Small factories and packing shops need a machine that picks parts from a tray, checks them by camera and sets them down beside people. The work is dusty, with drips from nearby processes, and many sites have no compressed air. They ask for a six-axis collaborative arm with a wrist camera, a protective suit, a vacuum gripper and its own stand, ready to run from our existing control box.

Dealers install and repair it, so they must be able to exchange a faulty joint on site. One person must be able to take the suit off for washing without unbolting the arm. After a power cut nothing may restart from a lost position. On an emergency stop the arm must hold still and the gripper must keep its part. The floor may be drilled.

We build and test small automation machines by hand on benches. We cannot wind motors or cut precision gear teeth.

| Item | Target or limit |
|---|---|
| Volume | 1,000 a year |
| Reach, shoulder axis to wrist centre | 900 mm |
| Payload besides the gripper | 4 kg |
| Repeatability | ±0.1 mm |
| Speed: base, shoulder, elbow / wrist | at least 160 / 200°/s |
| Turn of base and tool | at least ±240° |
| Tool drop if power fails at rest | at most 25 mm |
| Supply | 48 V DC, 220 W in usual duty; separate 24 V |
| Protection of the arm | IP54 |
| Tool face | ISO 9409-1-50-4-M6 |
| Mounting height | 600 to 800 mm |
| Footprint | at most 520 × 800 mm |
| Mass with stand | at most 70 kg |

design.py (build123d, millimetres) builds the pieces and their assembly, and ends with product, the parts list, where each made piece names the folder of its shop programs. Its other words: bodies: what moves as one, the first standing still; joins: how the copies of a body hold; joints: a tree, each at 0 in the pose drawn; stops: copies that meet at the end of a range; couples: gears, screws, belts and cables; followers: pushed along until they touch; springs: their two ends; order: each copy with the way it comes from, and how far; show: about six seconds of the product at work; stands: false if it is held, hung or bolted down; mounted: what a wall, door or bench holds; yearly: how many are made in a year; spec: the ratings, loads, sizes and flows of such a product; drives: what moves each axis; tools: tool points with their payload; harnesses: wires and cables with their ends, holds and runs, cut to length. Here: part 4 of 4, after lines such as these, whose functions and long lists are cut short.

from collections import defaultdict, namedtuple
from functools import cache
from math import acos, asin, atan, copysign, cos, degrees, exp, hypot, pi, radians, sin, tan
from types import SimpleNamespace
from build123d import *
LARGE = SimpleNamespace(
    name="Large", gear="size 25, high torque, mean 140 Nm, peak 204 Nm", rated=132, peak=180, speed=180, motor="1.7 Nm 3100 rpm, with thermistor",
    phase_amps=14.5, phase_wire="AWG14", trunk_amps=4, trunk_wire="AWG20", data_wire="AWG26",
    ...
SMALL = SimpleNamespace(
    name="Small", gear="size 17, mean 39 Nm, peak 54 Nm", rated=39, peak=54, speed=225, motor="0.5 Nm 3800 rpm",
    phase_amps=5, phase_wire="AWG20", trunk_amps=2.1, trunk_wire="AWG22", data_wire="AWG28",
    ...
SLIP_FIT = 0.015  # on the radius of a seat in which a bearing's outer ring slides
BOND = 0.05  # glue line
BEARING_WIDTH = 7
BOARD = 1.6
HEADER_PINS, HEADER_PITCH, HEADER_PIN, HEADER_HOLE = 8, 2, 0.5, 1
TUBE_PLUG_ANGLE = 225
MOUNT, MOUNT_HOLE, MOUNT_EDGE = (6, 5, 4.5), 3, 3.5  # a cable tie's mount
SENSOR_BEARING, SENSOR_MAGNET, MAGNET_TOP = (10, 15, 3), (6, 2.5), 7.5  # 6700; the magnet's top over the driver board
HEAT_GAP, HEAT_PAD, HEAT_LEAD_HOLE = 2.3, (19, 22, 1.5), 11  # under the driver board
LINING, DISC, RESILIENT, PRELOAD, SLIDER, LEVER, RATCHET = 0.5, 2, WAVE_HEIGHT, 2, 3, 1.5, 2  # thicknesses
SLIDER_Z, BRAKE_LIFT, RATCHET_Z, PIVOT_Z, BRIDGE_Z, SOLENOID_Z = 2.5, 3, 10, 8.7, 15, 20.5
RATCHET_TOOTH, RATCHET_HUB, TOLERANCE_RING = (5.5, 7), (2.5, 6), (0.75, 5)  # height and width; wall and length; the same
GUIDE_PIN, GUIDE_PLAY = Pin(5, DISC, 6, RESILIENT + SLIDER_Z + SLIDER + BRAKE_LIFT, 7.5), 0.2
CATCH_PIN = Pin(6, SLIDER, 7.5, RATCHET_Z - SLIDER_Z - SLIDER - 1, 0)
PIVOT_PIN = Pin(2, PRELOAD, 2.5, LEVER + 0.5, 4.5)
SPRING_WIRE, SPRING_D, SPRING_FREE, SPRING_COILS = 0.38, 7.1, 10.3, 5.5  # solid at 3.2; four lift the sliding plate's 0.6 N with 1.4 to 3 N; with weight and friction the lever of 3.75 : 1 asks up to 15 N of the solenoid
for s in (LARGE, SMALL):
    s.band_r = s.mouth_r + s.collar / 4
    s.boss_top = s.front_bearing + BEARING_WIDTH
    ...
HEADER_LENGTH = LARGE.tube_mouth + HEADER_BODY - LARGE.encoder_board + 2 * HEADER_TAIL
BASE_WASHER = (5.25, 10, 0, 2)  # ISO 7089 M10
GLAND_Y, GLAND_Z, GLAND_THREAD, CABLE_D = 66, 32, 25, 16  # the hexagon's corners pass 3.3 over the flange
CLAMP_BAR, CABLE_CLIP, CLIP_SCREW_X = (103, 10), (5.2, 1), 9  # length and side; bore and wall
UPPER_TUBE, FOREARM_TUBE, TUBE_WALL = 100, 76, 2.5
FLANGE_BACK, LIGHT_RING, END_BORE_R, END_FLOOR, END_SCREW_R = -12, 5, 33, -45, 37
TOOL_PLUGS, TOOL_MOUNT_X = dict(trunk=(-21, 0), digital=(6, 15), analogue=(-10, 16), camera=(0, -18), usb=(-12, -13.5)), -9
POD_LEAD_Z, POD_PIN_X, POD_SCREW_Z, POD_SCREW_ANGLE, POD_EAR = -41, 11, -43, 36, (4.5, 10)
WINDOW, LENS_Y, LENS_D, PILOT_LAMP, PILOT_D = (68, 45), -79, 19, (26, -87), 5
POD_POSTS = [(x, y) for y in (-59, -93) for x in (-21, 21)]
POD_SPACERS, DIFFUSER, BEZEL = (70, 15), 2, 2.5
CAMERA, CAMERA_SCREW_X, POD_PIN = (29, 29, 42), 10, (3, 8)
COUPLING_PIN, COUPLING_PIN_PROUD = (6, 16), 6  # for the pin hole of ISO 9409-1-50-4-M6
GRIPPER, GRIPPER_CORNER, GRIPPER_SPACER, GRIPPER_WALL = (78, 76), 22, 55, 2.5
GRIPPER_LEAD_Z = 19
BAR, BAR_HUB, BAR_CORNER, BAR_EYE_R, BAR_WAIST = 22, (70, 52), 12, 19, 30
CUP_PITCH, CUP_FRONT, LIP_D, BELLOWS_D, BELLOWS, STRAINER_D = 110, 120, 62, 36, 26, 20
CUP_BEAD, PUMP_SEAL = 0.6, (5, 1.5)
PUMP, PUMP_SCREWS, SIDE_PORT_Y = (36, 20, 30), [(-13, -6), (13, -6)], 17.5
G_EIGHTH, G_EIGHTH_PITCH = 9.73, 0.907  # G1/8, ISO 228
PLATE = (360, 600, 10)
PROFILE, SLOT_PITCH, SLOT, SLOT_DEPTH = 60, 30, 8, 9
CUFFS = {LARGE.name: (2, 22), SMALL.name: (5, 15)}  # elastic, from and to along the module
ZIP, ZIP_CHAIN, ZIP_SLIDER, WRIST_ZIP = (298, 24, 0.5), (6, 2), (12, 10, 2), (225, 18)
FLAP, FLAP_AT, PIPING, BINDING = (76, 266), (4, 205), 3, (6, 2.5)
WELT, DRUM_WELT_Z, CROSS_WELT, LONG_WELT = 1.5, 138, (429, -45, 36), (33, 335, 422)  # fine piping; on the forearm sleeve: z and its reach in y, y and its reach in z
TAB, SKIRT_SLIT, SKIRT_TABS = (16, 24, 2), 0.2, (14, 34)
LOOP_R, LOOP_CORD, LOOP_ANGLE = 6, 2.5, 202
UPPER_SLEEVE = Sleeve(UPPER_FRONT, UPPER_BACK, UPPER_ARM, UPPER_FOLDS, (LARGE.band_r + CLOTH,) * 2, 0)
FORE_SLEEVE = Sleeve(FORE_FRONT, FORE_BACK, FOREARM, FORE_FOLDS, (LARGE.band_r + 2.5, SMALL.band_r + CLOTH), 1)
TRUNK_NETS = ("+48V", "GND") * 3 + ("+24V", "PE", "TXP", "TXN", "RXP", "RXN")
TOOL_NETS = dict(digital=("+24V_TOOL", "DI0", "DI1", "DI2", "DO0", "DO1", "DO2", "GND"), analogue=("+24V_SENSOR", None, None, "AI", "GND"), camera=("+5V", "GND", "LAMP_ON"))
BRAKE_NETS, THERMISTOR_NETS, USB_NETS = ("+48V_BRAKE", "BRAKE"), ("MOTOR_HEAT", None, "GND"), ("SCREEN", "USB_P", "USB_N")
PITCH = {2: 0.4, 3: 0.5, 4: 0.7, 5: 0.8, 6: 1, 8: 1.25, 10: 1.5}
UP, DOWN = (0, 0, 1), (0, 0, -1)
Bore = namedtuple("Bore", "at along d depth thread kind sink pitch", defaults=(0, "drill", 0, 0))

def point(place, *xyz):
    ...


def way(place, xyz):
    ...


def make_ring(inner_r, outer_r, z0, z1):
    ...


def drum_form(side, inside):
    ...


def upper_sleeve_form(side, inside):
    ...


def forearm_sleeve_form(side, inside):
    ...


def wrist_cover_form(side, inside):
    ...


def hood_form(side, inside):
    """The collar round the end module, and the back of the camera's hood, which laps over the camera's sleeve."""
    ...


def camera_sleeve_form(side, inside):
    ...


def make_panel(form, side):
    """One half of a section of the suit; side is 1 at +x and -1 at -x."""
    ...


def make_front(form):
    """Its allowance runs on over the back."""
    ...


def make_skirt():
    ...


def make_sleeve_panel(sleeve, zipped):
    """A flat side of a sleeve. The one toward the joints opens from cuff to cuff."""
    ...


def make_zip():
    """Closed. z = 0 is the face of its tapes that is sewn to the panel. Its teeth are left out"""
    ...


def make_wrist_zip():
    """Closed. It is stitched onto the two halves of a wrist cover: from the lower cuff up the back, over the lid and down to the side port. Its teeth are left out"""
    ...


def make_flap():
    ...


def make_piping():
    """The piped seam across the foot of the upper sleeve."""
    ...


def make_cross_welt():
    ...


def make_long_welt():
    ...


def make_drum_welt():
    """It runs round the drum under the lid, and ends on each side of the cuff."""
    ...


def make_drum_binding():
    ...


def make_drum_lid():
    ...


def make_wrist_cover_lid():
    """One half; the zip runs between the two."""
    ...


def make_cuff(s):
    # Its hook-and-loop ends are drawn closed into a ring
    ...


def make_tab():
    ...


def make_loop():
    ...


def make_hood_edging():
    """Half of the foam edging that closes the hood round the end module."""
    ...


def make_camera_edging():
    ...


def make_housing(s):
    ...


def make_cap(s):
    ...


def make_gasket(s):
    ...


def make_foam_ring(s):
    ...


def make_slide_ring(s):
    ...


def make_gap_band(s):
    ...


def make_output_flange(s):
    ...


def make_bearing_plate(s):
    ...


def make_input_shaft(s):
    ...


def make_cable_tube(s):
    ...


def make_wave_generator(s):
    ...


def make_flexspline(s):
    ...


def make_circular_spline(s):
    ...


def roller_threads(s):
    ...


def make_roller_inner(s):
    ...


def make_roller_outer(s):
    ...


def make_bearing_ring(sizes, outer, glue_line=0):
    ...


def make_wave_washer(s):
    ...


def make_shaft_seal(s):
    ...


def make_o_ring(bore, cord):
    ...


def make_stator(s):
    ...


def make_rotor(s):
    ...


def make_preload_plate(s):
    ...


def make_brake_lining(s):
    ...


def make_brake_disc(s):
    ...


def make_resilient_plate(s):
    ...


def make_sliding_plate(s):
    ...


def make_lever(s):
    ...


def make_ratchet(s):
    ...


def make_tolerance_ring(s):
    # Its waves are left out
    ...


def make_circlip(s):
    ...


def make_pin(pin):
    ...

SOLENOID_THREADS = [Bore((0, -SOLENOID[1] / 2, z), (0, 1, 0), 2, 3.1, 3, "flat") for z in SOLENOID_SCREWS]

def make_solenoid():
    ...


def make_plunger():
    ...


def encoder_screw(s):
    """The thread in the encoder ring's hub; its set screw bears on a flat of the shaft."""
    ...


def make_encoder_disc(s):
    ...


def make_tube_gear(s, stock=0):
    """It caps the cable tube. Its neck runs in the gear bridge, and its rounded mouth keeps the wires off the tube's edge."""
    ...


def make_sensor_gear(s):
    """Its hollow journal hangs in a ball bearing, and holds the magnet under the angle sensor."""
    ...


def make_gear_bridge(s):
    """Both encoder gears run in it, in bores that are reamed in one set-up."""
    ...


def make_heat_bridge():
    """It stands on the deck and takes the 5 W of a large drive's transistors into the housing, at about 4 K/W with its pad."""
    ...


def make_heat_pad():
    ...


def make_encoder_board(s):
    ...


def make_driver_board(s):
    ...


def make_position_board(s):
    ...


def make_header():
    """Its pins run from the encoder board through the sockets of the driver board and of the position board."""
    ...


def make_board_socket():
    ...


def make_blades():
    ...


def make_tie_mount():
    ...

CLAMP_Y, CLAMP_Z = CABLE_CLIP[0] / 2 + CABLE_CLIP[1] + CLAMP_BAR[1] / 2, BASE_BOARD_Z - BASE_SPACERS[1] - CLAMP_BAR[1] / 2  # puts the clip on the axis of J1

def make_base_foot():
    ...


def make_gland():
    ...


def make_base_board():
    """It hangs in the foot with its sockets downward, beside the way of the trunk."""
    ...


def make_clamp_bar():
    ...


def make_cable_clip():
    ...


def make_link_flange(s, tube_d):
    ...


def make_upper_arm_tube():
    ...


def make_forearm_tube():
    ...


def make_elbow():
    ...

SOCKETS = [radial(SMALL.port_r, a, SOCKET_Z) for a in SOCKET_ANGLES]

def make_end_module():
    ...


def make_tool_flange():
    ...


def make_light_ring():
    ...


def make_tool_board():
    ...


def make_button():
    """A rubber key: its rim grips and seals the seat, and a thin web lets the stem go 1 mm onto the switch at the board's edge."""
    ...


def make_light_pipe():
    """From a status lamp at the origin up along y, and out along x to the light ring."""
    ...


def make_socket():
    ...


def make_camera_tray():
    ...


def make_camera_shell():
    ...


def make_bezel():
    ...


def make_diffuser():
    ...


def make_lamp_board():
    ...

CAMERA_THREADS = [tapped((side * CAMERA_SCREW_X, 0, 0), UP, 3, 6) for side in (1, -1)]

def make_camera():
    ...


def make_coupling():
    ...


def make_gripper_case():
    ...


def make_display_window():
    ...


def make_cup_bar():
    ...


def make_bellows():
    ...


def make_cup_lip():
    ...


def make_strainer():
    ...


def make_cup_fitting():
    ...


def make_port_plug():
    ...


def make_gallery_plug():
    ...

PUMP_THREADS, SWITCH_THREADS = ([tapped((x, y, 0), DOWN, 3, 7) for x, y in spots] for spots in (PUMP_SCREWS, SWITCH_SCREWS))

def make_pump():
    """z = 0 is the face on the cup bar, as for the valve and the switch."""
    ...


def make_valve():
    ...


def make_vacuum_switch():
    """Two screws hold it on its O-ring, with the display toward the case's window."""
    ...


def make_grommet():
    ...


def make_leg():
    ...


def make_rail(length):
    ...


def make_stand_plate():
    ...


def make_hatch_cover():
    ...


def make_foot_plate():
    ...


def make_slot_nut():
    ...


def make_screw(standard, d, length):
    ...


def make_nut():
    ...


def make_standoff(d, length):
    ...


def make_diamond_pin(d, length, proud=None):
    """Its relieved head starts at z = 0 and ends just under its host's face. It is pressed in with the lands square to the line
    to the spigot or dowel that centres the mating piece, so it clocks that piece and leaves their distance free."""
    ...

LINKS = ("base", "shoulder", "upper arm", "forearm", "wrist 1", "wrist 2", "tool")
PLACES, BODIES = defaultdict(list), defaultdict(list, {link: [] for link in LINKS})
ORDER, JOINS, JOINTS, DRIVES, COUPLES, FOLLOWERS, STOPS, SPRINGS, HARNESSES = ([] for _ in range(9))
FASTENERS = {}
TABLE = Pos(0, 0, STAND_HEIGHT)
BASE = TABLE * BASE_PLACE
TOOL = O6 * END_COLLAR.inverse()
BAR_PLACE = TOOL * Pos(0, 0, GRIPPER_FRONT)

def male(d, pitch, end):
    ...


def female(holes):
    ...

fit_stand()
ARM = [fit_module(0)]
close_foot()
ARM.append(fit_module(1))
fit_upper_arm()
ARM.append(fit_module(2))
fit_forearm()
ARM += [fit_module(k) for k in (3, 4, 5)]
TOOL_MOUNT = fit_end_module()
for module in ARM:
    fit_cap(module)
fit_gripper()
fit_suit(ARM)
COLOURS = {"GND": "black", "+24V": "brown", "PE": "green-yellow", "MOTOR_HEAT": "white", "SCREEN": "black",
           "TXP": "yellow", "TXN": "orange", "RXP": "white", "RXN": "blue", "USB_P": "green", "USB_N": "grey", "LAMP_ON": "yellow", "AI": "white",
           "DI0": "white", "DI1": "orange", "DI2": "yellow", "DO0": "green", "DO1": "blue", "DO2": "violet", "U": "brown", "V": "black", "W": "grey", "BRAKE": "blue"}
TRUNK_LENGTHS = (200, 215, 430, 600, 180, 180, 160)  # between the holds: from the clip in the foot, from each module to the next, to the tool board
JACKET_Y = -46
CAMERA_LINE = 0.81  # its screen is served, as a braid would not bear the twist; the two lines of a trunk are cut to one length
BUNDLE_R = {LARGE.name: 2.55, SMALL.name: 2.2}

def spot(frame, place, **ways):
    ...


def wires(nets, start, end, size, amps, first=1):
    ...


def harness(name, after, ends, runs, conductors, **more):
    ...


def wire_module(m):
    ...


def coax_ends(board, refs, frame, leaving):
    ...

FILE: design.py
def tube_side(m):
    """Sockets, tie and way of the trunk where it leaves a module through the hollow shaft. This end gets its housing on the bench,
    and stays with the module; the plugs at the other end pass the neighbour's side port."""
    s, over = m.s, m.h * Rot(0, 0, TUBE_PLUG_ANGLE)
    return SimpleNamespace(end={"board": m.driver, "ref": "J1", "fitted_in_place": True, "keyed": "by its length"}, length=s.lengths["tube"], data_wire=s.data_wire,
                           coax_ends=coax_ends(m.position, ("J2", "J3"), m.h, (0, -1, 0)), coax_length=s.lengths["tube_coax"],
                           coax_way=[point(m.h, -2, -s.tie_r - 3, s.tube_mouth + 7)],
                           hold={"tie": m.mount, **spot(over, (s.tie_r, 0, s.tube_mouth + MOUNT[2] + BUNDLE_R[s.name]), along=(1, 0, 0))},
                           way=[point(m.h, 0, 0, z) for z in (s.tube_mouth - 8, s.tube_mouth / 2, 4)])


def port_side(m):
    """The same through the side port."""
    s = m.s
    return SimpleNamespace(end={"board": m.driver, "ref": "J2", "keyed": "by its length"}, length=s.lengths["port"], data_wire=s.data_wire,
                           coax_ends=coax_ends(m.position, ("J4", "J5"), m.h, (0, 1, 0)), coax_length=s.lengths["port_coax"],
                           coax_way=[point(m.h, -2, s.board_flat - MOUNT_EDGE, s.tube_mouth + 7)],
                           hold={"tie": m.port_mount, **spot(m.h, (0, s.board_flat - MOUNT_EDGE, s.driver_board + BOARD + MOUNT[2] + BUNDLE_R[s.name]), along=(1, 0, 0))},
                           way=[point(m.h, 11, s.board_flat + 4, s.driver_board), point(m.h, 3, s.port_floor + 2, s.deck + 4)])


def wire_trunk(name, after, s, first, length, last, cover=None, supply="+48V"):
    """Twelve loose, fine-stranded wires and the camera's two micro-coaxial lines, which twist together along the hollow shaft; each pair that sends
    goes to the pair that receives. It is tied with its joint at mid travel. J6 twists it most, by 2100 degrees a metre, where a line of 0.81 bears 2200."""
    # The two data pairs are twisted, but laid here as single wires
    run = ["in", first.length, "first hold", length, *first.way, *last.way[::-1], "last hold", last.length, "out"]
    ends, runs, lines = {"in": first.end, "out": last.end}, [{"via": run, "cover": cover} if cover else run], []
    conductors = wires(TRUNK_NETS[:8], "in", "out", f"{s.trunk_wire} PTFE flex", s.trunk_amps) + wires(TRUNK_NETS[8:], "in", "out", f"{first.data_wire} PTFE flex", 0.05, 9)
    for wire in conductors[:8]:
        wire[0], wire[4] = {"+48V": (supply, wire[4]), "+24V": ("+24V", 2.5), "PE": ("PE", 0)}.get(wire[0], (wire[0], wire[4]))
    for wire, partner in zip(conductors[8:], TRUNK_NETS[10:] + TRUNK_NETS[8:10]):
        wire[0], wire[2] = f"B_{wire[0]}>A_{partner}", f"out.{TRUNK_NETS.index(partner) + 1}"
    for k, net in enumerate(USB_NETS[1:]):
        for end, hold, side in ((f"{net} in", "first hold", first), (f"{net} out", "last hold", last)):
            ends[end] = side.coax_ends[k]
            runs.append([hold, side.coax_length, *side.coax_way, end])
        lines.append({"kind": "1x0.014 screened torsion cable, 50 ohm, served screen", "d": CAMERA_LINE, "from": f"{net} in", "to": f"{net} out",
                      "cores": [[net, "1", "1", COLOURS[net], 0.02]]})
    harness(name, after, ends, runs, [wire for wire in conductors if wire[0]], holds={"first hold": first.hold, "last hold": last.hold}, cables=lines)
    return conductors


def wire_base():
    """The cable from the control box loses its jacket in the foot, and is plugged into the base board. J1's trunk is clamped on the axis below it,
    and comes up to its sockets in a loop that never moves."""
    board = "Base board-1"
    foot = SimpleNamespace(end={"board": board, "ref": "J2"}, length=58, data_wire=LARGE.data_wire, way=[],
                           coax_ends=coax_ends(board, ("J4", "J5"), BASE, (-1, 0, 0)), coax_length=50, coax_way=[point(BASE, -2, -14, CLAMP_Z)],
                           hold={"by": "Cable clip-1", **spot(BASE, (0, 0, CLAMP_Z), along=UP)})
    trunk = wire_trunk("Trunk foot to J1", "@trunk clamp", LARGE, foot, TRUNK_LENGTHS[0], tube_side(ARM[0]))
    tails = [[net.split(">")[0], f"jacket.{k}", f"plug.{k}", size, amps] for k, (net, _, _, size, amps) in enumerate(trunk, 1)]
    tails += [[net, f"jacket.{len(trunk) + k}", f"camera.{k}", f"{LARGE.data_wire} PTFE {COLOURS[net]}", 0.02] for k, net in enumerate(USB_NETS, 1)]
    cores = [[net, str(k), str(k), size.split()[-1] + f" {LARGE.data_wire}" * (k > 8), amps] for k, (net, _, _, size, amps) in enumerate(tails, 1)]
    trail = [point(TABLE, x, y, z) for x, y, z in ((-129, -220, CABLE_D / 2 + 0.5), (-124, -122, 20))]
    harness("Base cable", "@foot",
            {"control box": {"by": "open", **spot(TABLE, (-126, -PLATE[1] / 2, CABLE_D / 2 + 0.3), out=(-0.05, 1, 0))},
             "jacket": {"by": "strip", **spot(BASE, (0, JACKET_Y, GLAND_Z), along=(0, 1, 0))},
             **{end: {"board": board, "ref": ref, "fitted_in_place": True} for end, ref in (("plug", "J1"), ("camera", "J3"))}},
            [["control box", 295, *trail, "gland", GLAND_Y + 8 + JACKET_Y, "jacket"], ["jacket", 62, "plug"], {"via": ["jacket", 28, "camera"], "cover": "twisted"}], tails,
            holds={"gland": {"by": "Cable gland-1", **spot(BASE, (0, -GLAND_Y - 8, GLAND_Z), along=(0, 1, 0))}},
            cables=[{"kind": "15x0.5 screened robot cable, with three screened pairs and a drain", "d": CABLE_D, "from": "control box", "to": "jacket", "cores": cores}])


def wire_arm():
    wire_trunk("Trunk J1 to J2", "@J2", LARGE, port_side(ARM[0]), TRUNK_LENGTHS[1], tube_side(ARM[1]))
    wire_trunk("Trunk J2 to J3", "@J3", LARGE, port_side(ARM[1]), TRUNK_LENGTHS[2], port_side(ARM[2]), cover="ties")
    for m, after, length in zip(ARM[2:], ARM[3:], TRUNK_LENGTHS[3:]):
        wire_trunk(f"Trunk {m.axis} to {after.axis}", f"@{after.axis}", SMALL, tube_side(m), length, port_side(after), supply="+48V_WRIST>+48V" if m.s is LARGE else "+48V")
    level = END_FLOOR + BOARD + MOUNT[2] + BUNDLE_R[SMALL.name]
    tool = SimpleNamespace(end={"board": "Tool board-1", "ref": "J1"}, length=21, way=[point(TOOL, 2, 1, END_FLOOR)],
                           coax_ends=coax_ends("Tool board-1", ("J6", "J7"), TOOL, (1, 0, 0)), coax_length=50, coax_way=[point(TOOL, -13, -1, level + 11), point(TOOL, 0, -3, level + 8)],
                           hold={"tie": TOOL_MOUNT, **spot(TOOL, (TOOL_MOUNT_X, 0, level), along=(1, 0, 0))})
    wire_trunk("Trunk J6 to tool", "@end module", SMALL, tube_side(ARM[5]), TRUNK_LENGTHS[6], tool, supply=None)


def wire_camera():
    """A screened 90 ohm pair from the tool board into the pod; it crosses no joint."""
    run = ["tool", 110, *(point(TOOL, *p) for p in ((-9, -21, -28), (-3, -28, -37), (2, -34, POD_LEAD_Z + 1), (1.5, -52, POD_LEAD_Z), (14, -59, -37), (27, -70, -24))), "camera"]
    ends = {"tool": {"board": "Tool board-1", "ref": "J5", "fitted_in_place": True},
            "camera": {"on": "Camera-1", "by": "JST SH 3", **spot(TOOL, (CAMERA[0] / 2, LENS_Y, -15), out=(1, 0, 0), row=(0, 1, 0))}}
    harness("Camera cable", "Camera-1", ends, [run], [],
            cables=[{"kind": "3x0.05 screened torsion cable, USB twisted pair and drain", "d": 1.5, "from": "tool", "to": "camera",
                     "cores": [[net, str(k), str(k), COLOURS[net], 0.02] for k, net in enumerate(USB_NETS, 1)]}])


def wire_tool():
    for ref, name, place in zip(("J2", "J3"), ("digital", "analogue"), SOCKETS):
        socket = f"{name.title()} socket-1"
        harness(f"{name.title()} socket leads", socket,
                {"socket": {"on": socket, "by": "lead", "pitch": 0.8, **spot(TOOL * place, (0, 0, -9), out=DOWN, row=(0, 1, 0))}, "board": {"board": "Tool board-1", "ref": ref, "fitted_in_place": True}},
                [["socket", 30, "board"]], wires(TOOL_NETS[name], "socket", "board", *(("AWG26 PTFE", 1.5) if name == "digital" else ("AWG28 PTFE", 0.4))))
    post = f"Standoff M3x{POD_SPACERS[0]}-2"
    lead = [point(TOOL, *p) for p in ((0, -SMALL.port_r, POD_LEAD_Z), (0, -52, POD_LEAD_Z), (8, -58, -33))]
    harness("Camera lead", "Camera-1", {"tool": {"board": "Tool board-1", "ref": "J4", "fitted_in_place": True, "keyed": "by its length"}, "lamp": {"board": "Lamp board-1", "ref": "J1"}},
            [{"via": ["tool", 80, *lead, "post", 80, "lamp"], "cover": "twisted"}], wires(TOOL_NETS["camera"], "tool", "lamp", "AWG28 PTFE", 0.7),
            holds={"post": {"tie": post, "after": post, **spot(TOOL, (POD_POSTS[1][0] - 4.1, POD_POSTS[1][1], -15), along=UP)}})
    harness("Camera link", "Camera-1",
            {"lamp": {"board": "Lamp board-1", "ref": "J2"}, "camera": {"on": "Camera-1", "by": "JST GH 2", **spot(TOOL, (-CAMERA[0] / 2, LENS_Y, -25), out=(-1, 0, 0), row=(0, 1, 0))}},
            [{"via": ["lamp", 100, "camera"], "cover": "twisted"}], wires(TOOL_NETS["camera"][:2], "lamp", "camera", "AWG28 PTFE", 0.4))


def wire_gripper():
    units = dict(pump=("Vacuum pump-1", 0, ("DO0",)), valve=("Release valve-1", SIDE_PORT_Y, ("DO1",)), switch=("Vacuum switch-1", -SIDE_PORT_Y, ("DI0", "GND")))
    pins = {net: str(TOOL_NETS["digital"].index(net) + 1) for net in ("+24V_TOOL", "DI0", "DO0", "DO1", "GND")}
    ends = {name: {"on": unit, "by": "lead", "pitch": 1.5, **spot(BAR_PLACE, (0, y, -PUMP[2]), out=DOWN, row=(1, 0, 0))} for name, (unit, y, _) in units.items()}
    ends |= {"plug": {"on": "Digital socket-1", "by": "M8 8", "fitted_in_place": True, **spot(TOOL * SOCKETS[0], (0, 0, 5), out=UP, row=(0, 1, 0)), "exit": way(TOOL, UP)},
             "jacket": {"by": "strip", "body": "tool", **spot(TOOL, (0, 31, GRIPPER_LEAD_Z), along=(0, -1, 0))},
             "splice": {"by": "splice", "body": "tool", **spot(TOOL, (0, 12, GRIPPER_LEAD_Z - 3), along=(0, -1, 0))}}
    conductors = [["+24V_TOOL", "jacket.1", "splice.1", "AWG26 red", 0.4]] + [["+24V_TOOL", "splice.1", f"{name}.1", "AWG26 red", 0.3] for name in units]
    conductors += [[net, f"jacket.{pins[net]}", f"{name}.{k}", f"AWG26 {COLOURS[net]}", 0.3] for name, (_, _, nets) in units.items() for k, net in enumerate(nets, 2)]
    harness("Gripper lead", "@gripper case", ends, [["plug", 55, "grommet", 6, "jacket"], ["jacket", 20, "splice"], *(["splice", length, name] for name, length in zip(units, (30, 26, 45)))], conductors,
            holds={"grommet": {"by": "Grommet-1", **spot(TOOL, (0, GRIPPER[1] / 2 - 1, GRIPPER_LEAD_Z), along=(0, 1, 0))}},
            cables=[{"kind": "5x0.14 cable", "d": 4.4, "from": "plug", "to": "jacket", "cores": [[net, pin, pin, COLOURS.get(net, "red"), 0.4] for net, pin in pins.items()]}])


for module in ARM:
    wire_module(module)
wire_base()
wire_arm()
wire_camera()
wire_tool()
wire_gripper()


# ======== The pieces

SUIT, SHELL_PAINT, BRIGHT, BLACK = "#9db0d6 fabric", "#d9dadb paint", "aluminium", "#1b1b1e plastic"


def made(name, material, finish, **more):
    return {name: {"folder": name.lower().replace(" ", "_"), "material": material, "finish": finish, **more}}


def bought(name, what, material, finish, **more):
    return {name: {"bought": what, "material": material, "finish": finish, **more}}


# The castings are A356 in the T6 temper
def module_pieces(s):
    size, g = s.name, s.grams
    gear = f"strain wave reducer, hollow hat type, 100:1, {s.gear}"
    roller = f"crossed roller bearing {2 * s.flex_r + 2:g} x {2 * s.gear_r} x {s.roller_top - s.ring_top}, sealed"
    motor = f"frameless brushless motor {2 * s.stator_r:g} x {s.stack[1] - s.stack[0]:g} mm, 48 V {s.motor}"
    ball = f"ball bearing {s.bearing}-2RS, {s.journal} x {s.bearing_d} x {BEARING_WIDTH}"
    return [made(f"{size} housing", "aluminium A356", SHELL_PAINT), made(f"{size} cap", "PC-ABS", "#55585c plastic"),
            *(made(f"{size} {name}", "foam", "black rubber") for name in ("gasket", "foam ring")), made(f"{size} brake lining", "phenolic laminate", "#5a3a22 plastic"),
            made(f"{size} gap band", "rubber NBR", "black rubber"), made(f"{size} slide ring", "acetal (POM)", BLACK),
            *(made(f"{size} {name}", "aluminium 6061-T6", BRIGHT) for name in ("output flange", "bearing plate", "cable tube", "link flange")),
            made(f"{size} input shaft", "alloy steel 42CrMo4", "steel"), made(f"{size} ratchet", "steel C45", "blackened steel"),
            *(made(f"{size} {name}", "steel DC01", "zinc steel") for name in ("preload plate", "brake lever")),
            made(f"{size} sliding plate", "wear steel 450 HB", "blackened steel"), made(f"{size} brake disc", "steel C45", "blackened steel"),
            made(f"{size} tube gear", "acetal (POM)", "white plastic"), made(f"{size} sensor gear", "PBT-GF30", "white plastic"), made(f"{size} gear bridge", "phenolic laminate", "#5a3a22 plastic"),
            *(made(f"{size} {name} board", "FR4", "green plastic") for name in ("encoder", "driver", "position")),
            bought(f"{size} stator", motor, "electrical steel M270-35A", "copper", grams=g["stator"]),
            bought(f"{size} rotor", motor, "mild steel S235", "nickel", grams=g["rotor"]),
            *(bought(f"{size} {name}", gear, "alloy steel 42CrMo4", "steel", grams=g[key])
              for name, key in (("wave generator", "cam"), ("flexspline", "flexspline"), ("circular spline", "ring"))),
            bought(f"{size} roller bearing inner ring", roller, "bearing steel 100Cr6", "steel", grams=g["inner"], threads=female(roller_threads(s))),
            bought(f"{size} roller bearing outer ring", roller, "bearing steel 100Cr6", "steel", grams=g["outer"]),
            *(bought(f"{size} bearing {which} ring", ball, "bearing steel 100Cr6", "steel", grams=g["bearing"]) for which in ("inner", "outer")),
            *(bought(f"{size} {name}", f"wave spring washer {2 * (r - width):g} x {2 * r:g} x {strip}, {waves} waves, free height {free}", "spring steel", "blackened steel", flexible=True)
              for name, r, (width, strip, waves, free) in (("wave washer", s.bearing_d / 2 - 0.25, s.bearing_wave), ("resilient plate", s.disc_r - 0.5, s.brake_wave))),
            bought(f"{size} tolerance ring", f"tolerance ring {s.brake_seat} x {TOLERANCE_RING[1]}, slips at {s.ratchet_slip} Nm", "stainless spring steel 301", "stainless steel"),
            bought(f"{size} shaft seal", f"radial shaft seal {s.journal} x {s.seal_d} x {s.seal_w} NBR", "rubber NBR", "black rubber"),
            bought(f"{size} plate O-ring", f"ORING {s.plate_seal}x{s.cord}", "rubber NBR", "black rubber"),
            bought(f"{size} flange O-ring", f"ORING {s.flange_seal}x{s.cord}", "rubber NBR", "black rubber"),
            bought(f"{size} circlip", f"circlip DIN 471 {s.brake_seat} x {s.clip}", "spring steel", "blackened steel", flexible=True),
            bought(f"{size} encoder disc", f"magnetic nonius encoder ring {2 * s.encoder_r} mm on a hub, {s.pole_pairs} and {s.pole_pairs - 1} pole pairs, for {s.read_head}", "aluminium 6061-T6", "blackened steel", threads=female([encoder_screw(s)]))]


BRAKE_SOLENOID = "open frame push solenoid 15 x 18 x 26, 96 ohm: 20 N at 0.8 mm on a pulse of 48 V 0.5 A, holds 18 N on 1.5 W"
PIECES = [
    *module_pieces(LARGE), *module_pieces(SMALL),
    *(made(f"{name} pin", "case-hardening steel 16MnCr5", "blackened steel", set=True) for name in ("Guide", "Catch")),
    made("Pivot pin", "cold-heading steel C10C", "zinc steel", set=True), made("Brake spring", "spring steel", "steel"),
    made("Elbow driver board", "FR4", "green plastic"), made("Heat bridge", "aluminium 6063-T6", BRIGHT),
    bought("Heat pad", "thermal pad {} x {} x {}, 3 W/mK, self-adhesive".format(*HEAT_PAD), "silicone", "#8fa3b8 rubber"),
    *(bought(f"Sensor bearing {which} ring", "ball bearing 6700, {} x {} x {}".format(*SENSOR_BEARING), "bearing steel 100Cr6", "steel") for which in ("inner", "outer")),
    bought("Sensor magnet", "encoder magnet NdFeB {} x {}, diametrically magnetised".format(*SENSOR_MAGNET), "mild steel S235", "nickel"),
    bought("Solenoid", BRAKE_SOLENOID, "steel DC01", "zinc steel", grams=35, threads=female(SOLENOID_THREADS)),
    bought("Solenoid plunger", BRAKE_SOLENOID, "mild steel S235", "nickel", grams=5),
    {"Set screw M2x4": {"bought": "ISO4026 M2x4"}, "Washer M10": {"bought": "ISO7089 M10"}},
    bought("Board socket", f"pass-through socket strip 1x{HEADER_PINS}, {HEADER_PITCH} mm pitch", "PBT-GF30", BLACK),
    bought("Stacking header", f"stacking pin header 1x{HEADER_PINS}, {HEADER_PITCH} mm pitch, pins {HEADER_LENGTH:.1f} long", "PBT-GF30", BLACK), bought("Blade terminals", "3 PCB blade terminals 4.8 x 0.8 on a carrier", "brass C260", "tin"),
    bought("Tie mount", "push-in cable tie mount clip", "PA6", "white plastic", flexible=True),
    made("Base foot", "aluminium A356", SHELL_PAINT), made("Elbow", "aluminium A356", SHELL_PAINT),
    made("Base board", "FR4", "green plastic"), made("Clamp bar", "aluminium 6061-T6", BRIGHT), made("Hatch cover", "steel DC01", "zinc steel"),
    bought("Cable clip", f"P-clip for a {CABLE_CLIP[0]} mm bundle, {CLAMP_BAR[1]} wide", "PA6", BLACK),
    bought("Cable gland", "EMC cable gland M25 x 1.5 for 13 to 18 mm", "brass C360", "nickel", grams=65, threads=[male(GLAND_THREAD, 1.5, -9)]),
    *(made(name, "aluminium 6061-T6", BRIGHT) for name in ("Upper arm tube", "Forearm tube", "End module", "Tool flange", "Camera tray")),
    made("Light ring", "PC", "white plastic"), made("Light pipe", "PC", "clear"), made("Teaching key", "silicone", "#55585c rubber"), made("Tool board", "FR4", "green plastic"), made("Lamp board", "FR4", "white plastic"),
    *(bought(f"{name} socket", f"M8 panel socket, {pins} pins, with leads", "brass C360", "nickel", threads=[male(8, 1, -9)]) for name, pins in (("Digital", 8), ("Analogue", 5))),
    made("Camera shell", "PC-ABS", BLACK), made("Bezel", "PC-ABS", BLACK), made("Diffuser", "acrylic", "#cfcfc9 plastic"),
    {"Bezel screw": {"bought": "ISO7380 M3x10", "finish": "blackened steel"}, "Clip screw": {"bought": "ISO7380 M3x8", "finish": "stainless steel"}, "Nut M3": {"bought": "ISO4032 M3"}},
    bought("Lens window", "coated glass window 19 x 2", "glass", "#59605e plastic"), bought("Pilot window", "glass window 5 x 2", "glass", "#59605e plastic"),
    bought("Pump O-ring", "ORING {}x{}".format(*PUMP_SEAL), "rubber NBR", "black rubber"),
    bought("Camera", "colour camera, 5 megapixels, autofocus lens, USB, 5 V 2 W", "aluminium 6061-T6", BLACK, grams=95, threads=female(CAMERA_THREADS)),
    made("Coupling plate", "aluminium 6061-T6", "black anodised"), made("Cup bar", "aluminium 6061-T6", "black anodised"),
    {"Cup bar screw": {"bought": "ISO4762 M4x25", "finish": "stainless steel"}},
    made("Gripper case", "PC-ABS", BLACK), made("Display window", "acrylic", "#2c5546 plastic"),
    made("Cup bellows", "TPU", "#c5de3a plastic"), made("Cup lip", "TPU", "#0c2f80 plastic"), made("Strainer", "stainless steel 304", "stainless steel"),
    bought("Cup fitting", "suction cup hollow screw G1/8", "aluminium 6061-T6", BRIGHT, threads=[male(G_EIGHTH, G_EIGHTH_PITCH, -9)]),
    bought("Gallery plug", "blanking plug G1/8 with seal", "PA6-GF30", BLACK, threads=[male(G_EIGHTH, G_EIGHTH_PITCH, -5)]),
    bought("Port plug", "blanking plug M5 with seal", "brass C360", "nickel", threads=[male(5, PITCH[5], -4)]),
    bought("Vacuum pump", "diaphragm vacuum pump 24 V 6 W, -70 kPa, with non-return valve, manifold mount", "PA6-GF30", BLACK, grams=60, threads=female(PUMP_THREADS)),
    bought("Release valve", "2/2 solenoid valve 24 V 1 W, M5 with seal, normally closed", "brass C360", "nickel", grams=22, threads=[male(5, PITCH[5], 4)]),
    bought("Vacuum switch", "vacuum switch 24 V with display, manifold mount", "PBT-GF30", BLACK, grams=12, threads=female(SWITCH_THREADS)),
    bought("Grommet", "strain relief grommet for an 8 mm hole", "rubber NBR", "black rubber"),
    made("Skirt", "fabric", SUIT), made("Hood edging", "foam", "#15171c fabric"), made("Camera edging", "fabric", "#15171c fabric"),
    *(made(f"{name} {half}", "fabric", SUIT) for name in ("Drum", "Upper sleeve", "Forearm sleeve", "Wrist cover", "Hood", "Camera sleeve") for half in ("front", "back")),
    *(made(f"{name} sleeve {which} panel", "fabric", SUIT) for name in ("Upper", "Forearm") for which in ("inner", "outer")),
    *(made(name, "fabric", SUIT) for name in ("Zip flap", "Drum lid", "Wrist cover lid")),
    bought("Zip", f"open-end nylon zip, size 5, {ZIP[0]} long", "fabric", "#7f93bd fabric"), bought("Piping", f"piping cord {PIPING}, cut to length", "fabric", SUIT),
    *(bought(f"{s.name} cuff", f"elastic band {CUFFS[s.name][1] - CUFFS[s.name][0]} wide with hook-and-loop ends, closed a tenth short", "fabric", SUIT) for s in (LARGE, SMALL)),
    bought("Wrist zip", f"open-end nylon zip, size 5, {WRIST_ZIP[0]} long", "fabric", SUIT),
    *(bought(f"{name} welt", f"piping cord {WELT}, cut to length", "fabric", "#bccae6 fabric") for name in ("Drum", "Cross", "Long")),
    bought("Pull loop", f"braided cord {LOOP_CORD}, cut to length", "fabric", "#15171c fabric"),
    bought("Closing tab", f"hook-and-loop tape {TAB[0]} wide, cut to length", "fabric", SUIT), bought("Drum binding", f"edge binding band {BINDING[0]} wide with hook-and-loop ends", "fabric", "#bccae6 fabric"),
    *(made(name, "aluminium 6063-T6", BRIGHT) for name in ("Leg", "Long rail", "Short rail")),
    made("Stand plate", "mild steel S235", "#989694 paint"), made("Foot plate", "mild steel S235", "zinc steel"),
    bought("Slot nut", "T-slot nut M6 for slot 8", "mild steel S235", "zinc steel", threads=female([Bore((0, 0, 0), DOWN, 6, 6, 6)]))]


def copies(name, piece):
    return [place * piece for place in PLACES[name]]


if __name__ == "__main__":
    assembly = Compound(children=[
        *copies("Leg", make_leg()),  # Leg
        *copies("Foot plate", make_foot_plate()),  # Foot plate
        *copies("Short rail", make_rail(PLATE[0] - 2 * PROFILE)),  # Short rail
        *copies("Long rail", make_rail(PLATE[1] - 2 * PROFILE)),  # Long rail
        *copies("Slot nut", make_slot_nut()),  # Slot nut
        *copies("Stand plate", make_stand_plate()),  # Stand plate
        *copies("Base foot", make_base_foot()),  # Base foot
        *copies("Cable gland", make_gland()),  # Cable gland
        *copies("Base board", make_base_board()),  # Base board
        *copies("Clamp bar", make_clamp_bar()),  # Clamp bar
        *copies("Cable clip", make_cable_clip()),  # Cable clip
        *copies("Hatch cover", make_hatch_cover()),  # Hatch cover
        *copies("Washer M10", make_ring(*BASE_WASHER)),  # Washer M10
        *copies("Skirt", make_skirt()),  # Skirt
        *copies("Large housing", make_housing(LARGE)),  # Large housing
        *copies("Large stator", make_stator(LARGE)),  # Large stator
        *copies("Large bearing plate", make_bearing_plate(LARGE)),  # Large bearing plate
        *copies("Large shaft seal", make_shaft_seal(LARGE)),  # Large shaft seal
        *copies("Large bearing outer ring", make_bearing_ring(LARGE.ball_bearing, True)),  # Large bearing outer ring
        *copies("Large bearing inner ring", make_bearing_ring(LARGE.ball_bearing, False)),  # Large bearing inner ring
        *copies("Large input shaft", make_input_shaft(LARGE)),  # Large input shaft
        *copies("Large rotor", make_rotor(LARGE)),  # Large rotor
        *copies("Large plate O-ring", make_o_ring(LARGE.plate_seal, LARGE.cord)),  # Large plate O-ring
        *copies("Large flexspline", make_flexspline(LARGE)),  # Large flexspline
        *copies("Large wave generator", make_wave_generator(LARGE)),  # Large wave generator
        *copies("Large roller bearing outer ring", make_roller_outer(LARGE)),  # Large roller bearing outer ring
        *copies("Large roller bearing inner ring", make_roller_inner(LARGE)),  # Large roller bearing inner ring
        *copies("Large circular spline", make_circular_spline(LARGE)),  # Large circular spline
        *copies("Large output flange", make_output_flange(LARGE)),  # Large output flange
        *copies("Large cable tube", make_cable_tube(LARGE)),  # Large cable tube
        *copies("Large wave washer", make_wave_washer(LARGE)),  # Large wave washer
        *copies("Large flange O-ring", make_o_ring(LARGE.flange_seal, LARGE.cord)),  # Large flange O-ring
        *copies("Large brake lining", make_brake_lining(LARGE)),  # Large brake lining
        *copies("Large brake disc", make_brake_disc(LARGE)),  # Large brake disc
        *copies("Large resilient plate", make_resilient_plate(LARGE)),  # Large resilient plate
        *copies("Large preload plate", make_preload_plate(LARGE)),  # Large preload plate
        *copies("Brake spring", make_ring(SPRING_D / 2 - SPRING_WIRE, SPRING_D / 2, 0, RESILIENT + SLIDER_Z)),  # Brake spring
        *copies("Large sliding plate", make_sliding_plate(LARGE)),  # Large sliding plate
        *copies("Catch pin", make_pin(CATCH_PIN)),  # Catch pin
        *copies("Guide pin", make_pin(GUIDE_PIN)),  # Guide pin
        *copies("Large brake lever", make_lever(LARGE)),  # Large brake lever
        *copies("Pivot pin", make_pin(PIVOT_PIN)),  # Pivot pin
        *copies("Solenoid", make_solenoid()),  # Solenoid
        *copies("Solenoid plunger", make_plunger()),  # Solenoid plunger
        *copies("Large ratchet", make_ratchet(LARGE)),  # Large ratchet
        *copies("Large tolerance ring", make_tolerance_ring(LARGE)),  # Large tolerance ring
        *copies("Large circlip", make_circlip(LARGE)),  # Large circlip
        *copies("Large encoder disc", make_encoder_disc(LARGE)),  # Large encoder disc
        *copies("Set screw M2x4", make_screw("ISO4026", 2, 4)),  # Set screw M2x4
        *copies("Large encoder board", make_encoder_board(LARGE)),  # Large encoder board
        *copies("Stacking header", make_header()),  # Stacking header

        *copies("Large driver board", make_driver_board(LARGE)),  # Large driver board
        *copies("Elbow driver board", make_driver_board(LARGE)),  # Elbow driver board
        *copies("Heat bridge", make_heat_bridge()),  # Heat bridge
        *copies("Heat pad", make_heat_pad()),  # Heat pad
        *copies("Board socket", make_board_socket()),  # Board socket
        *copies("Blade terminals", make_blades()),  # Blade terminals
        *copies("Large sensor gear", make_sensor_gear(LARGE)),  # Large sensor gear
        *copies("Sensor bearing outer ring", make_bearing_ring(SENSOR_BEARING, True, SLIP_FIT)),  # Sensor bearing outer ring
        *copies("Sensor bearing inner ring", make_bearing_ring(SENSOR_BEARING, False)),  # Sensor bearing inner ring
        *copies("Sensor magnet", make_ring(0, SENSOR_MAGNET[0] / 2, 0, SENSOR_MAGNET[1])),  # Sensor magnet
        *copies("Large tube gear", make_tube_gear(LARGE)),  # Large tube gear
        *copies("Large gear bridge", make_gear_bridge(LARGE)),  # Large gear bridge
        *copies("Large position board", make_position_board(LARGE)),  # Large position board
        *copies("Tie mount", make_tie_mount()),  # Tie mount
        *copies("Large foam ring", make_foam_ring(LARGE)),  # Large foam ring
        *copies("Large slide ring", make_slide_ring(LARGE)),  # Large slide ring
        *copies("Large gap band", make_gap_band(LARGE)),  # Large gap band
        *copies("Upper arm tube", make_upper_arm_tube()),  # Upper arm tube
        *copies("Large link flange", make_link_flange(LARGE, UPPER_TUBE)),  # Large link flange
        *copies("Elbow", make_elbow()),  # Elbow
        *copies("Forearm tube", make_forearm_tube()),  # Forearm tube
        *copies("Small link flange", make_link_flange(SMALL, FOREARM_TUBE)),  # Small link flange
        *copies("Small housing", make_housing(SMALL)),  # Small housing
        *copies("Small stator", make_stator(SMALL)),  # Small stator
        *copies("Small bearing plate", make_bearing_plate(SMALL)),  # Small bearing plate
        *copies("Small shaft seal", make_shaft_seal(SMALL)),  # Small shaft seal
        *copies("Small bearing outer ring", make_bearing_ring(SMALL.ball_bearing, True)),  # Small bearing outer ring
        *copies("Small bearing inner ring", make_bearing_ring(SMALL.ball_bearing, False)),  # Small bearing inner ring
        *copies("Small input shaft", make_input_shaft(SMALL)),  # Small input shaft
        *copies("Small rotor", make_rotor(SMALL)),  # Small rotor
        *copies("Small plate O-ring", make_o_ring(SMALL.plate_seal, SMALL.cord)),  # Small plate O-ring
        *copies("Small flexspline", make_flexspline(SMALL)),  # Small flexspline
        *copies("Small wave generator", make_wave_generator(SMALL)),  # Small wave generator
        *copies("Small roller bearing outer ring", make_roller_outer(SMALL)),  # Small roller bearing outer ring
        *copies("Small roller bearing inner ring", make_roller_inner(SMALL)),  # Small roller bearing inner ring
        *copies("Small circular spline", make_circular_spline(SMALL)),  # Small circular spline
        *copies("Small output flange", make_output_flange(SMALL)),  # Small output flange
        *copies("Small cable tube", make_cable_tube(SMALL)),  # Small cable tube
        *copies("Small wave washer", make_wave_washer(SMALL)),  # Small wave washer
        *copies("Small flange O-ring", make_o_ring(SMALL.flange_seal, SMALL.cord)),  # Small flange O-ring
        *copies("Small brake lining", make_brake_lining(SMALL)),  # Small brake lining
        *copies("Small brake disc", make_brake_disc(SMALL)),  # Small brake disc
        *copies("Small resilient plate", make_resilient_plate(SMALL)),  # Small resilient plate
        *copies("Small preload plate", make_preload_plate(SMALL)),  # Small preload plate
        *copies("Small sliding plate", make_sliding_plate(SMALL)),  # Small sliding plate
        *copies("Small brake lever", make_lever(SMALL)),  # Small brake lever
        *copies("Small ratchet", make_ratchet(SMALL)),  # Small ratchet
        *copies("Small tolerance ring", make_tolerance_ring(SMALL)),  # Small tolerance ring
        *copies("Small circlip", make_circlip(SMALL)),  # Small circlip
        *copies("Small encoder disc", make_encoder_disc(SMALL)),  # Small encoder disc
        *copies("Small encoder board", make_encoder_board(SMALL)),  # Small encoder board
        *copies("Small driver board", make_driver_board(SMALL)),  # Small driver board
        *copies("Small sensor gear", make_sensor_gear(SMALL)),  # Small sensor gear
        *copies("Small tube gear", make_tube_gear(SMALL)),  # Small tube gear
        *copies("Small gear bridge", make_gear_bridge(SMALL)),  # Small gear bridge
        *copies("Small position board", make_position_board(SMALL)),  # Small position board
        *copies("Small foam ring", make_foam_ring(SMALL)),  # Small foam ring
        *copies("Small slide ring", make_slide_ring(SMALL)),  # Small slide ring
        *copies("Small gap band", make_gap_band(SMALL)),  # Small gap band
        *copies("End module", make_end_module()),  # End module
        *copies("Tool board", make_tool_board()),  # Tool board
        *copies("Light pipe", make_light_pipe()),  # Light pipe
        *copies("Digital socket", make_socket()),  # Digital socket
        *copies("Analogue socket", make_socket()),  # Analogue socket
        *copies("Teaching key", make_button()),  # Teaching key
        *copies("Camera tray", make_camera_tray()),  # Camera tray
        *copies("Camera", make_camera()),  # Camera
        *copies("Lamp board", make_lamp_board()),  # Lamp board
        *copies("Camera shell", make_camera_shell()),  # Camera shell
        *copies("Diffuser", make_diffuser()),  # Diffuser
        *copies("Lens window", make_ring(0, LENS_D / 2 - BOND, 0, DIFFUSER)),  # Lens window
        *copies("Pilot window", make_ring(0, PILOT_D / 2 - BOND, 0, DIFFUSER)),  # Pilot window
        *copies("Bezel", make_bezel()),  # Bezel
        *copies("Bezel screw", make_screw("ISO7380", 3, 10)),  # Bezel screw
        *copies("Light ring", make_light_ring()),  # Light ring
        *copies("Tool flange", make_tool_flange()),  # Tool flange
        *copies("Large gasket", make_gasket(LARGE)),  # Large gasket
        *copies("Large cap", make_cap(LARGE)),  # Large cap
        *copies("Small gasket", make_gasket(SMALL)),  # Small gasket
        *copies("Small cap", make_cap(SMALL)),  # Small cap
        *copies("Coupling plate", make_coupling()),  # Coupling plate
        *copies("Cup bar", make_cup_bar()),  # Cup bar
        *copies("Gallery plug", make_gallery_plug()),  # Gallery plug
        *copies("Port plug", make_port_plug()),  # Port plug
        *copies("Vacuum switch", make_vacuum_switch()),  # Vacuum switch
        *copies("Release valve", make_valve()),  # Release valve
        *copies("Pump O-ring", make_o_ring(*PUMP_SEAL)),  # Pump O-ring
        *copies("Vacuum pump", make_pump()),  # Vacuum pump
        *copies("Gripper case", make_gripper_case()),  # Gripper case
        *copies("Display window", make_display_window()),  # Display window
        *copies("Grommet", make_grommet()),  # Grommet
        *copies("Clip screw", make_screw("ISO7380", 3, 8)),  # Clip screw
        *copies("Nut M3", make_nut()),  # Nut M3
        *copies("Cup bellows", make_bellows()),  # Cup bellows
        *copies("Cup fitting", make_cup_fitting()),  # Cup fitting
        *copies("Cup lip", make_cup_lip()),  # Cup lip
        *copies("Strainer", make_strainer()),  # Strainer
        *copies("Upper sleeve front", make_front(upper_sleeve_form)),  # Upper sleeve front
        *copies("Upper sleeve back", make_panel(upper_sleeve_form, -1)),  # Upper sleeve back
        *copies("Drum front", make_front(drum_form)),  # Drum front
        *copies("Drum back", make_panel(drum_form, -1)),  # Drum back
        *copies("Forearm sleeve front", make_front(forearm_sleeve_form)),  # Forearm sleeve front
        *copies("Forearm sleeve back", make_panel(forearm_sleeve_form, -1)),  # Forearm sleeve back
        *copies("Wrist cover front", make_panel(wrist_cover_form, 1)),  # Wrist cover front
        *copies("Wrist cover back", make_panel(wrist_cover_form, -1)),  # Wrist cover back
        *copies("Upper sleeve inner panel", make_sleeve_panel(UPPER_SLEEVE, zipped=True)),  # Upper sleeve inner panel
        *copies("Upper sleeve outer panel", make_sleeve_panel(UPPER_SLEEVE, zipped=False)),  # Upper sleeve outer panel
        *copies("Forearm sleeve inner panel", make_sleeve_panel(FORE_SLEEVE, zipped=True)),  # Forearm sleeve inner panel
        *copies("Forearm sleeve outer panel", make_sleeve_panel(FORE_SLEEVE, zipped=False)),  # Forearm sleeve outer panel
        *copies("Zip flap", make_flap()),  # Zip flap
        *copies("Drum lid", make_drum_lid()),  # Drum lid
        *copies("Wrist cover lid", make_wrist_cover_lid()),  # Wrist cover lid
        *copies("Wrist zip", make_wrist_zip()),  # Wrist zip
        *copies("Drum welt", make_drum_welt()),  # Drum welt
        *copies("Cross welt", make_cross_welt()),  # Cross welt
        *copies("Long welt", make_long_welt()),  # Long welt
        *copies("Zip", make_zip()),  # Zip
        *copies("Piping", make_piping()),  # Piping
        *copies("Large cuff", make_cuff(LARGE)),  # Large cuff
        *copies("Small cuff", make_cuff(SMALL)),  # Small cuff
        *copies("Closing tab", make_tab()),  # Closing tab
        *copies("Drum binding", make_drum_binding()),  # Drum binding
        *copies("Pull loop", make_loop()),  # Pull loop
        *copies("Hood edging", make_hood_edging()),  # Hood edging
        *copies("Hood front", make_front(hood_form)),  # Hood front
        *copies("Hood back", make_panel(hood_form, -1)),  # Hood back
        *copies("Camera sleeve front", make_front(camera_sleeve_form)),  # Camera sleeve front
        *copies("Camera sleeve back", make_panel(camera_sleeve_form, -1)),  # Camera sleeve back
        *copies("Camera edging", make_camera_edging()),  # Camera edging
        *copies("Countersunk screw M8x20", make_screw("ISO10642", 8, 20)),  # Countersunk screw M8x20
        *copies("Cap screw M8x70", make_screw("ISO4762", 8, 70)),  # Cap screw M8x70
        *copies("Countersunk screw M6x18", make_screw("ISO10642", 6, 18)),  # Countersunk screw M6x18
        *copies("Dowel 6x16", make_ring(0, 6 / 2, 0, 16)),  # Dowel 6x16
        *copies("Cap screw M10x25", make_screw("ISO4762", 10, 25)),  # Cap screw M10x25
        *copies("Cap screw M4x35", make_screw("ISO4762", 4, 35)),  # Cap screw M4x35
        *copies("Dowel 4x10", make_ring(0, 4 / 2, 0, 10)),  # Dowel 4x10
        *copies("Cap screw M4x25", make_screw("ISO4762", 4, 25)),  # Cap screw M4x25
        *copies("Cap screw M2x4", make_screw("ISO4762", 2, 4)),  # Cap screw M2x4
        *copies("Standoff M3x8", make_standoff(3, 8)),  # Standoff M3x8
        *copies("Standoff M3x7", make_standoff(3, 7)),  # Standoff M3x7
        *copies("Cap screw M3x30", make_screw("ISO4762", 3, 30)),  # Cap screw M3x30
        *copies("Cap screw M4x12", make_screw("ISO4762", 4, 12)),  # Cap screw M4x12
        *copies("Standoff M3x6", make_standoff(3, 6)),  # Standoff M3x6
        *copies("Standoff M3x15", make_standoff(3, 15)),  # Standoff M3x15
        *copies("Button screw M4x10", make_screw("ISO7380", 4, 10)),  # Button screw M4x10
        *copies("Dowel 3x8", make_ring(0, 3 / 2, 0, 8)),  # Dowel 3x8
        *copies("Cap screw M3x25", make_screw("ISO4762", 3, 25)),  # Cap screw M3x25
        *copies("Cap screw M3x20", make_screw("ISO4762", 3, 20)),  # Cap screw M3x20
        *copies("Standoff M3x18", make_standoff(3, 18)),  # Standoff M3x18
        *copies("Button screw M3x8", make_screw("ISO7380", 3, 8)),  # Button screw M3x8
        *copies("Standoff M3x20", make_standoff(3, 20)),  # Standoff M3x20
        *copies("Cap screw M3x16", make_screw("ISO4762", 3, 16)),  # Cap screw M3x16
        *copies("Standoff M3x70", make_standoff(3, 70)),  # Standoff M3x70
        *copies("Cap screw M4x10", make_screw("ISO4762", 4, 10)),  # Cap screw M4x10
        *copies("Cap screw M3x6", make_screw("ISO4762", 3, 6)),  # Cap screw M3x6
        *copies("Cap screw M6x12", make_screw("ISO4762", 6, 12)),  # Cap screw M6x12
        *copies("Standoff M4x55", make_standoff(4, 55)),  # Standoff M4x55
        *copies("Cap screw M4x6", make_screw("ISO4762", 4, 6)),  # Cap screw M4x6
        *copies("Diamond pin 4x10", make_diamond_pin(LARGE.screw, LARGE.collar)),  # Diamond pin 4x10
        *copies("Diamond pin 3x8", make_diamond_pin(*POD_PIN)),  # Diamond pin 3x8
        *copies("Diamond pin 6x16", make_diamond_pin(*COUPLING_PIN, COUPLING_PIN_PROUD)),  # Diamond pin 6x16
        *copies("Cup bar screw", make_screw("ISO4762", 4, 25)),  # Cup bar screw
    ])

product = {
    "name": "Collaborative arm, 900 mm, with wrist camera, protective suit and vacuum gripper",
    "yearly": 1000,
    "pieces": {name: entry for piece in (*PIECES, FASTENERS) for name, entry in piece.items()},
    "bodies": BODIES,
    "joins": JOINS,
    "joints": sorted(JOINTS, key=lambda j: j["moves"] not in LINKS),
    "drives": DRIVES,
    "couples": COUPLES,
    "followers": FOLLOWERS,
    "stops": STOPS,
    "springs": SPRINGS,
    "harnesses": HARNESSES,
    "order": ORDER,
    "tools": [{"on": "Tool flange-1", "at": TOOL.position, "payload_kg": 4}],
    "stands": False,  # the stand is anchored to the floor, and the anchors are left out
    "mounted": [f"Foot plate-{k}" for k in range(1, 5)],
    "show": [{"move": {"J1": -25, "J2": 30, "J3": -20, "J4": 22.5, "J5": -30, "J6": -11.5}, "seconds": 1.2},
             {"move": {"J2": 52, "J3": 2, "J4": -21.5}, "seconds": 0.9},
             {"move": {"J2": 25, "J3": -25, "J4": 32.5}, "seconds": 0.8},
             {"move": {"J1": 220, "J6": 170}, "seconds": 2},
             {"move": {"J2": 62, "J3": -15, "J4": -14.5}, "seconds": 0.9},
             {"move": {"J1": 0, "J2": 0, "J3": 0, "J4": 0, "J5": 0, "J6": 0}, "seconds": 1.8}],
    "spec": {"grams": 60000, "volts": 48, "watts": 220, "ip": 54, "mates": [["Tool flange-1", "PCD 50"]],
             # 0.7 bar under the room's pressure, not over it
             "flows": [{"of": "air", "bar": 0.7, "in": point(BAR_PLACE, side * CUP_PITCH / 2, 0, BAR + 3), "out": point(BAR_PLACE, 0, 0, 1), "bore": 3} for side in (1, -1)]},
}
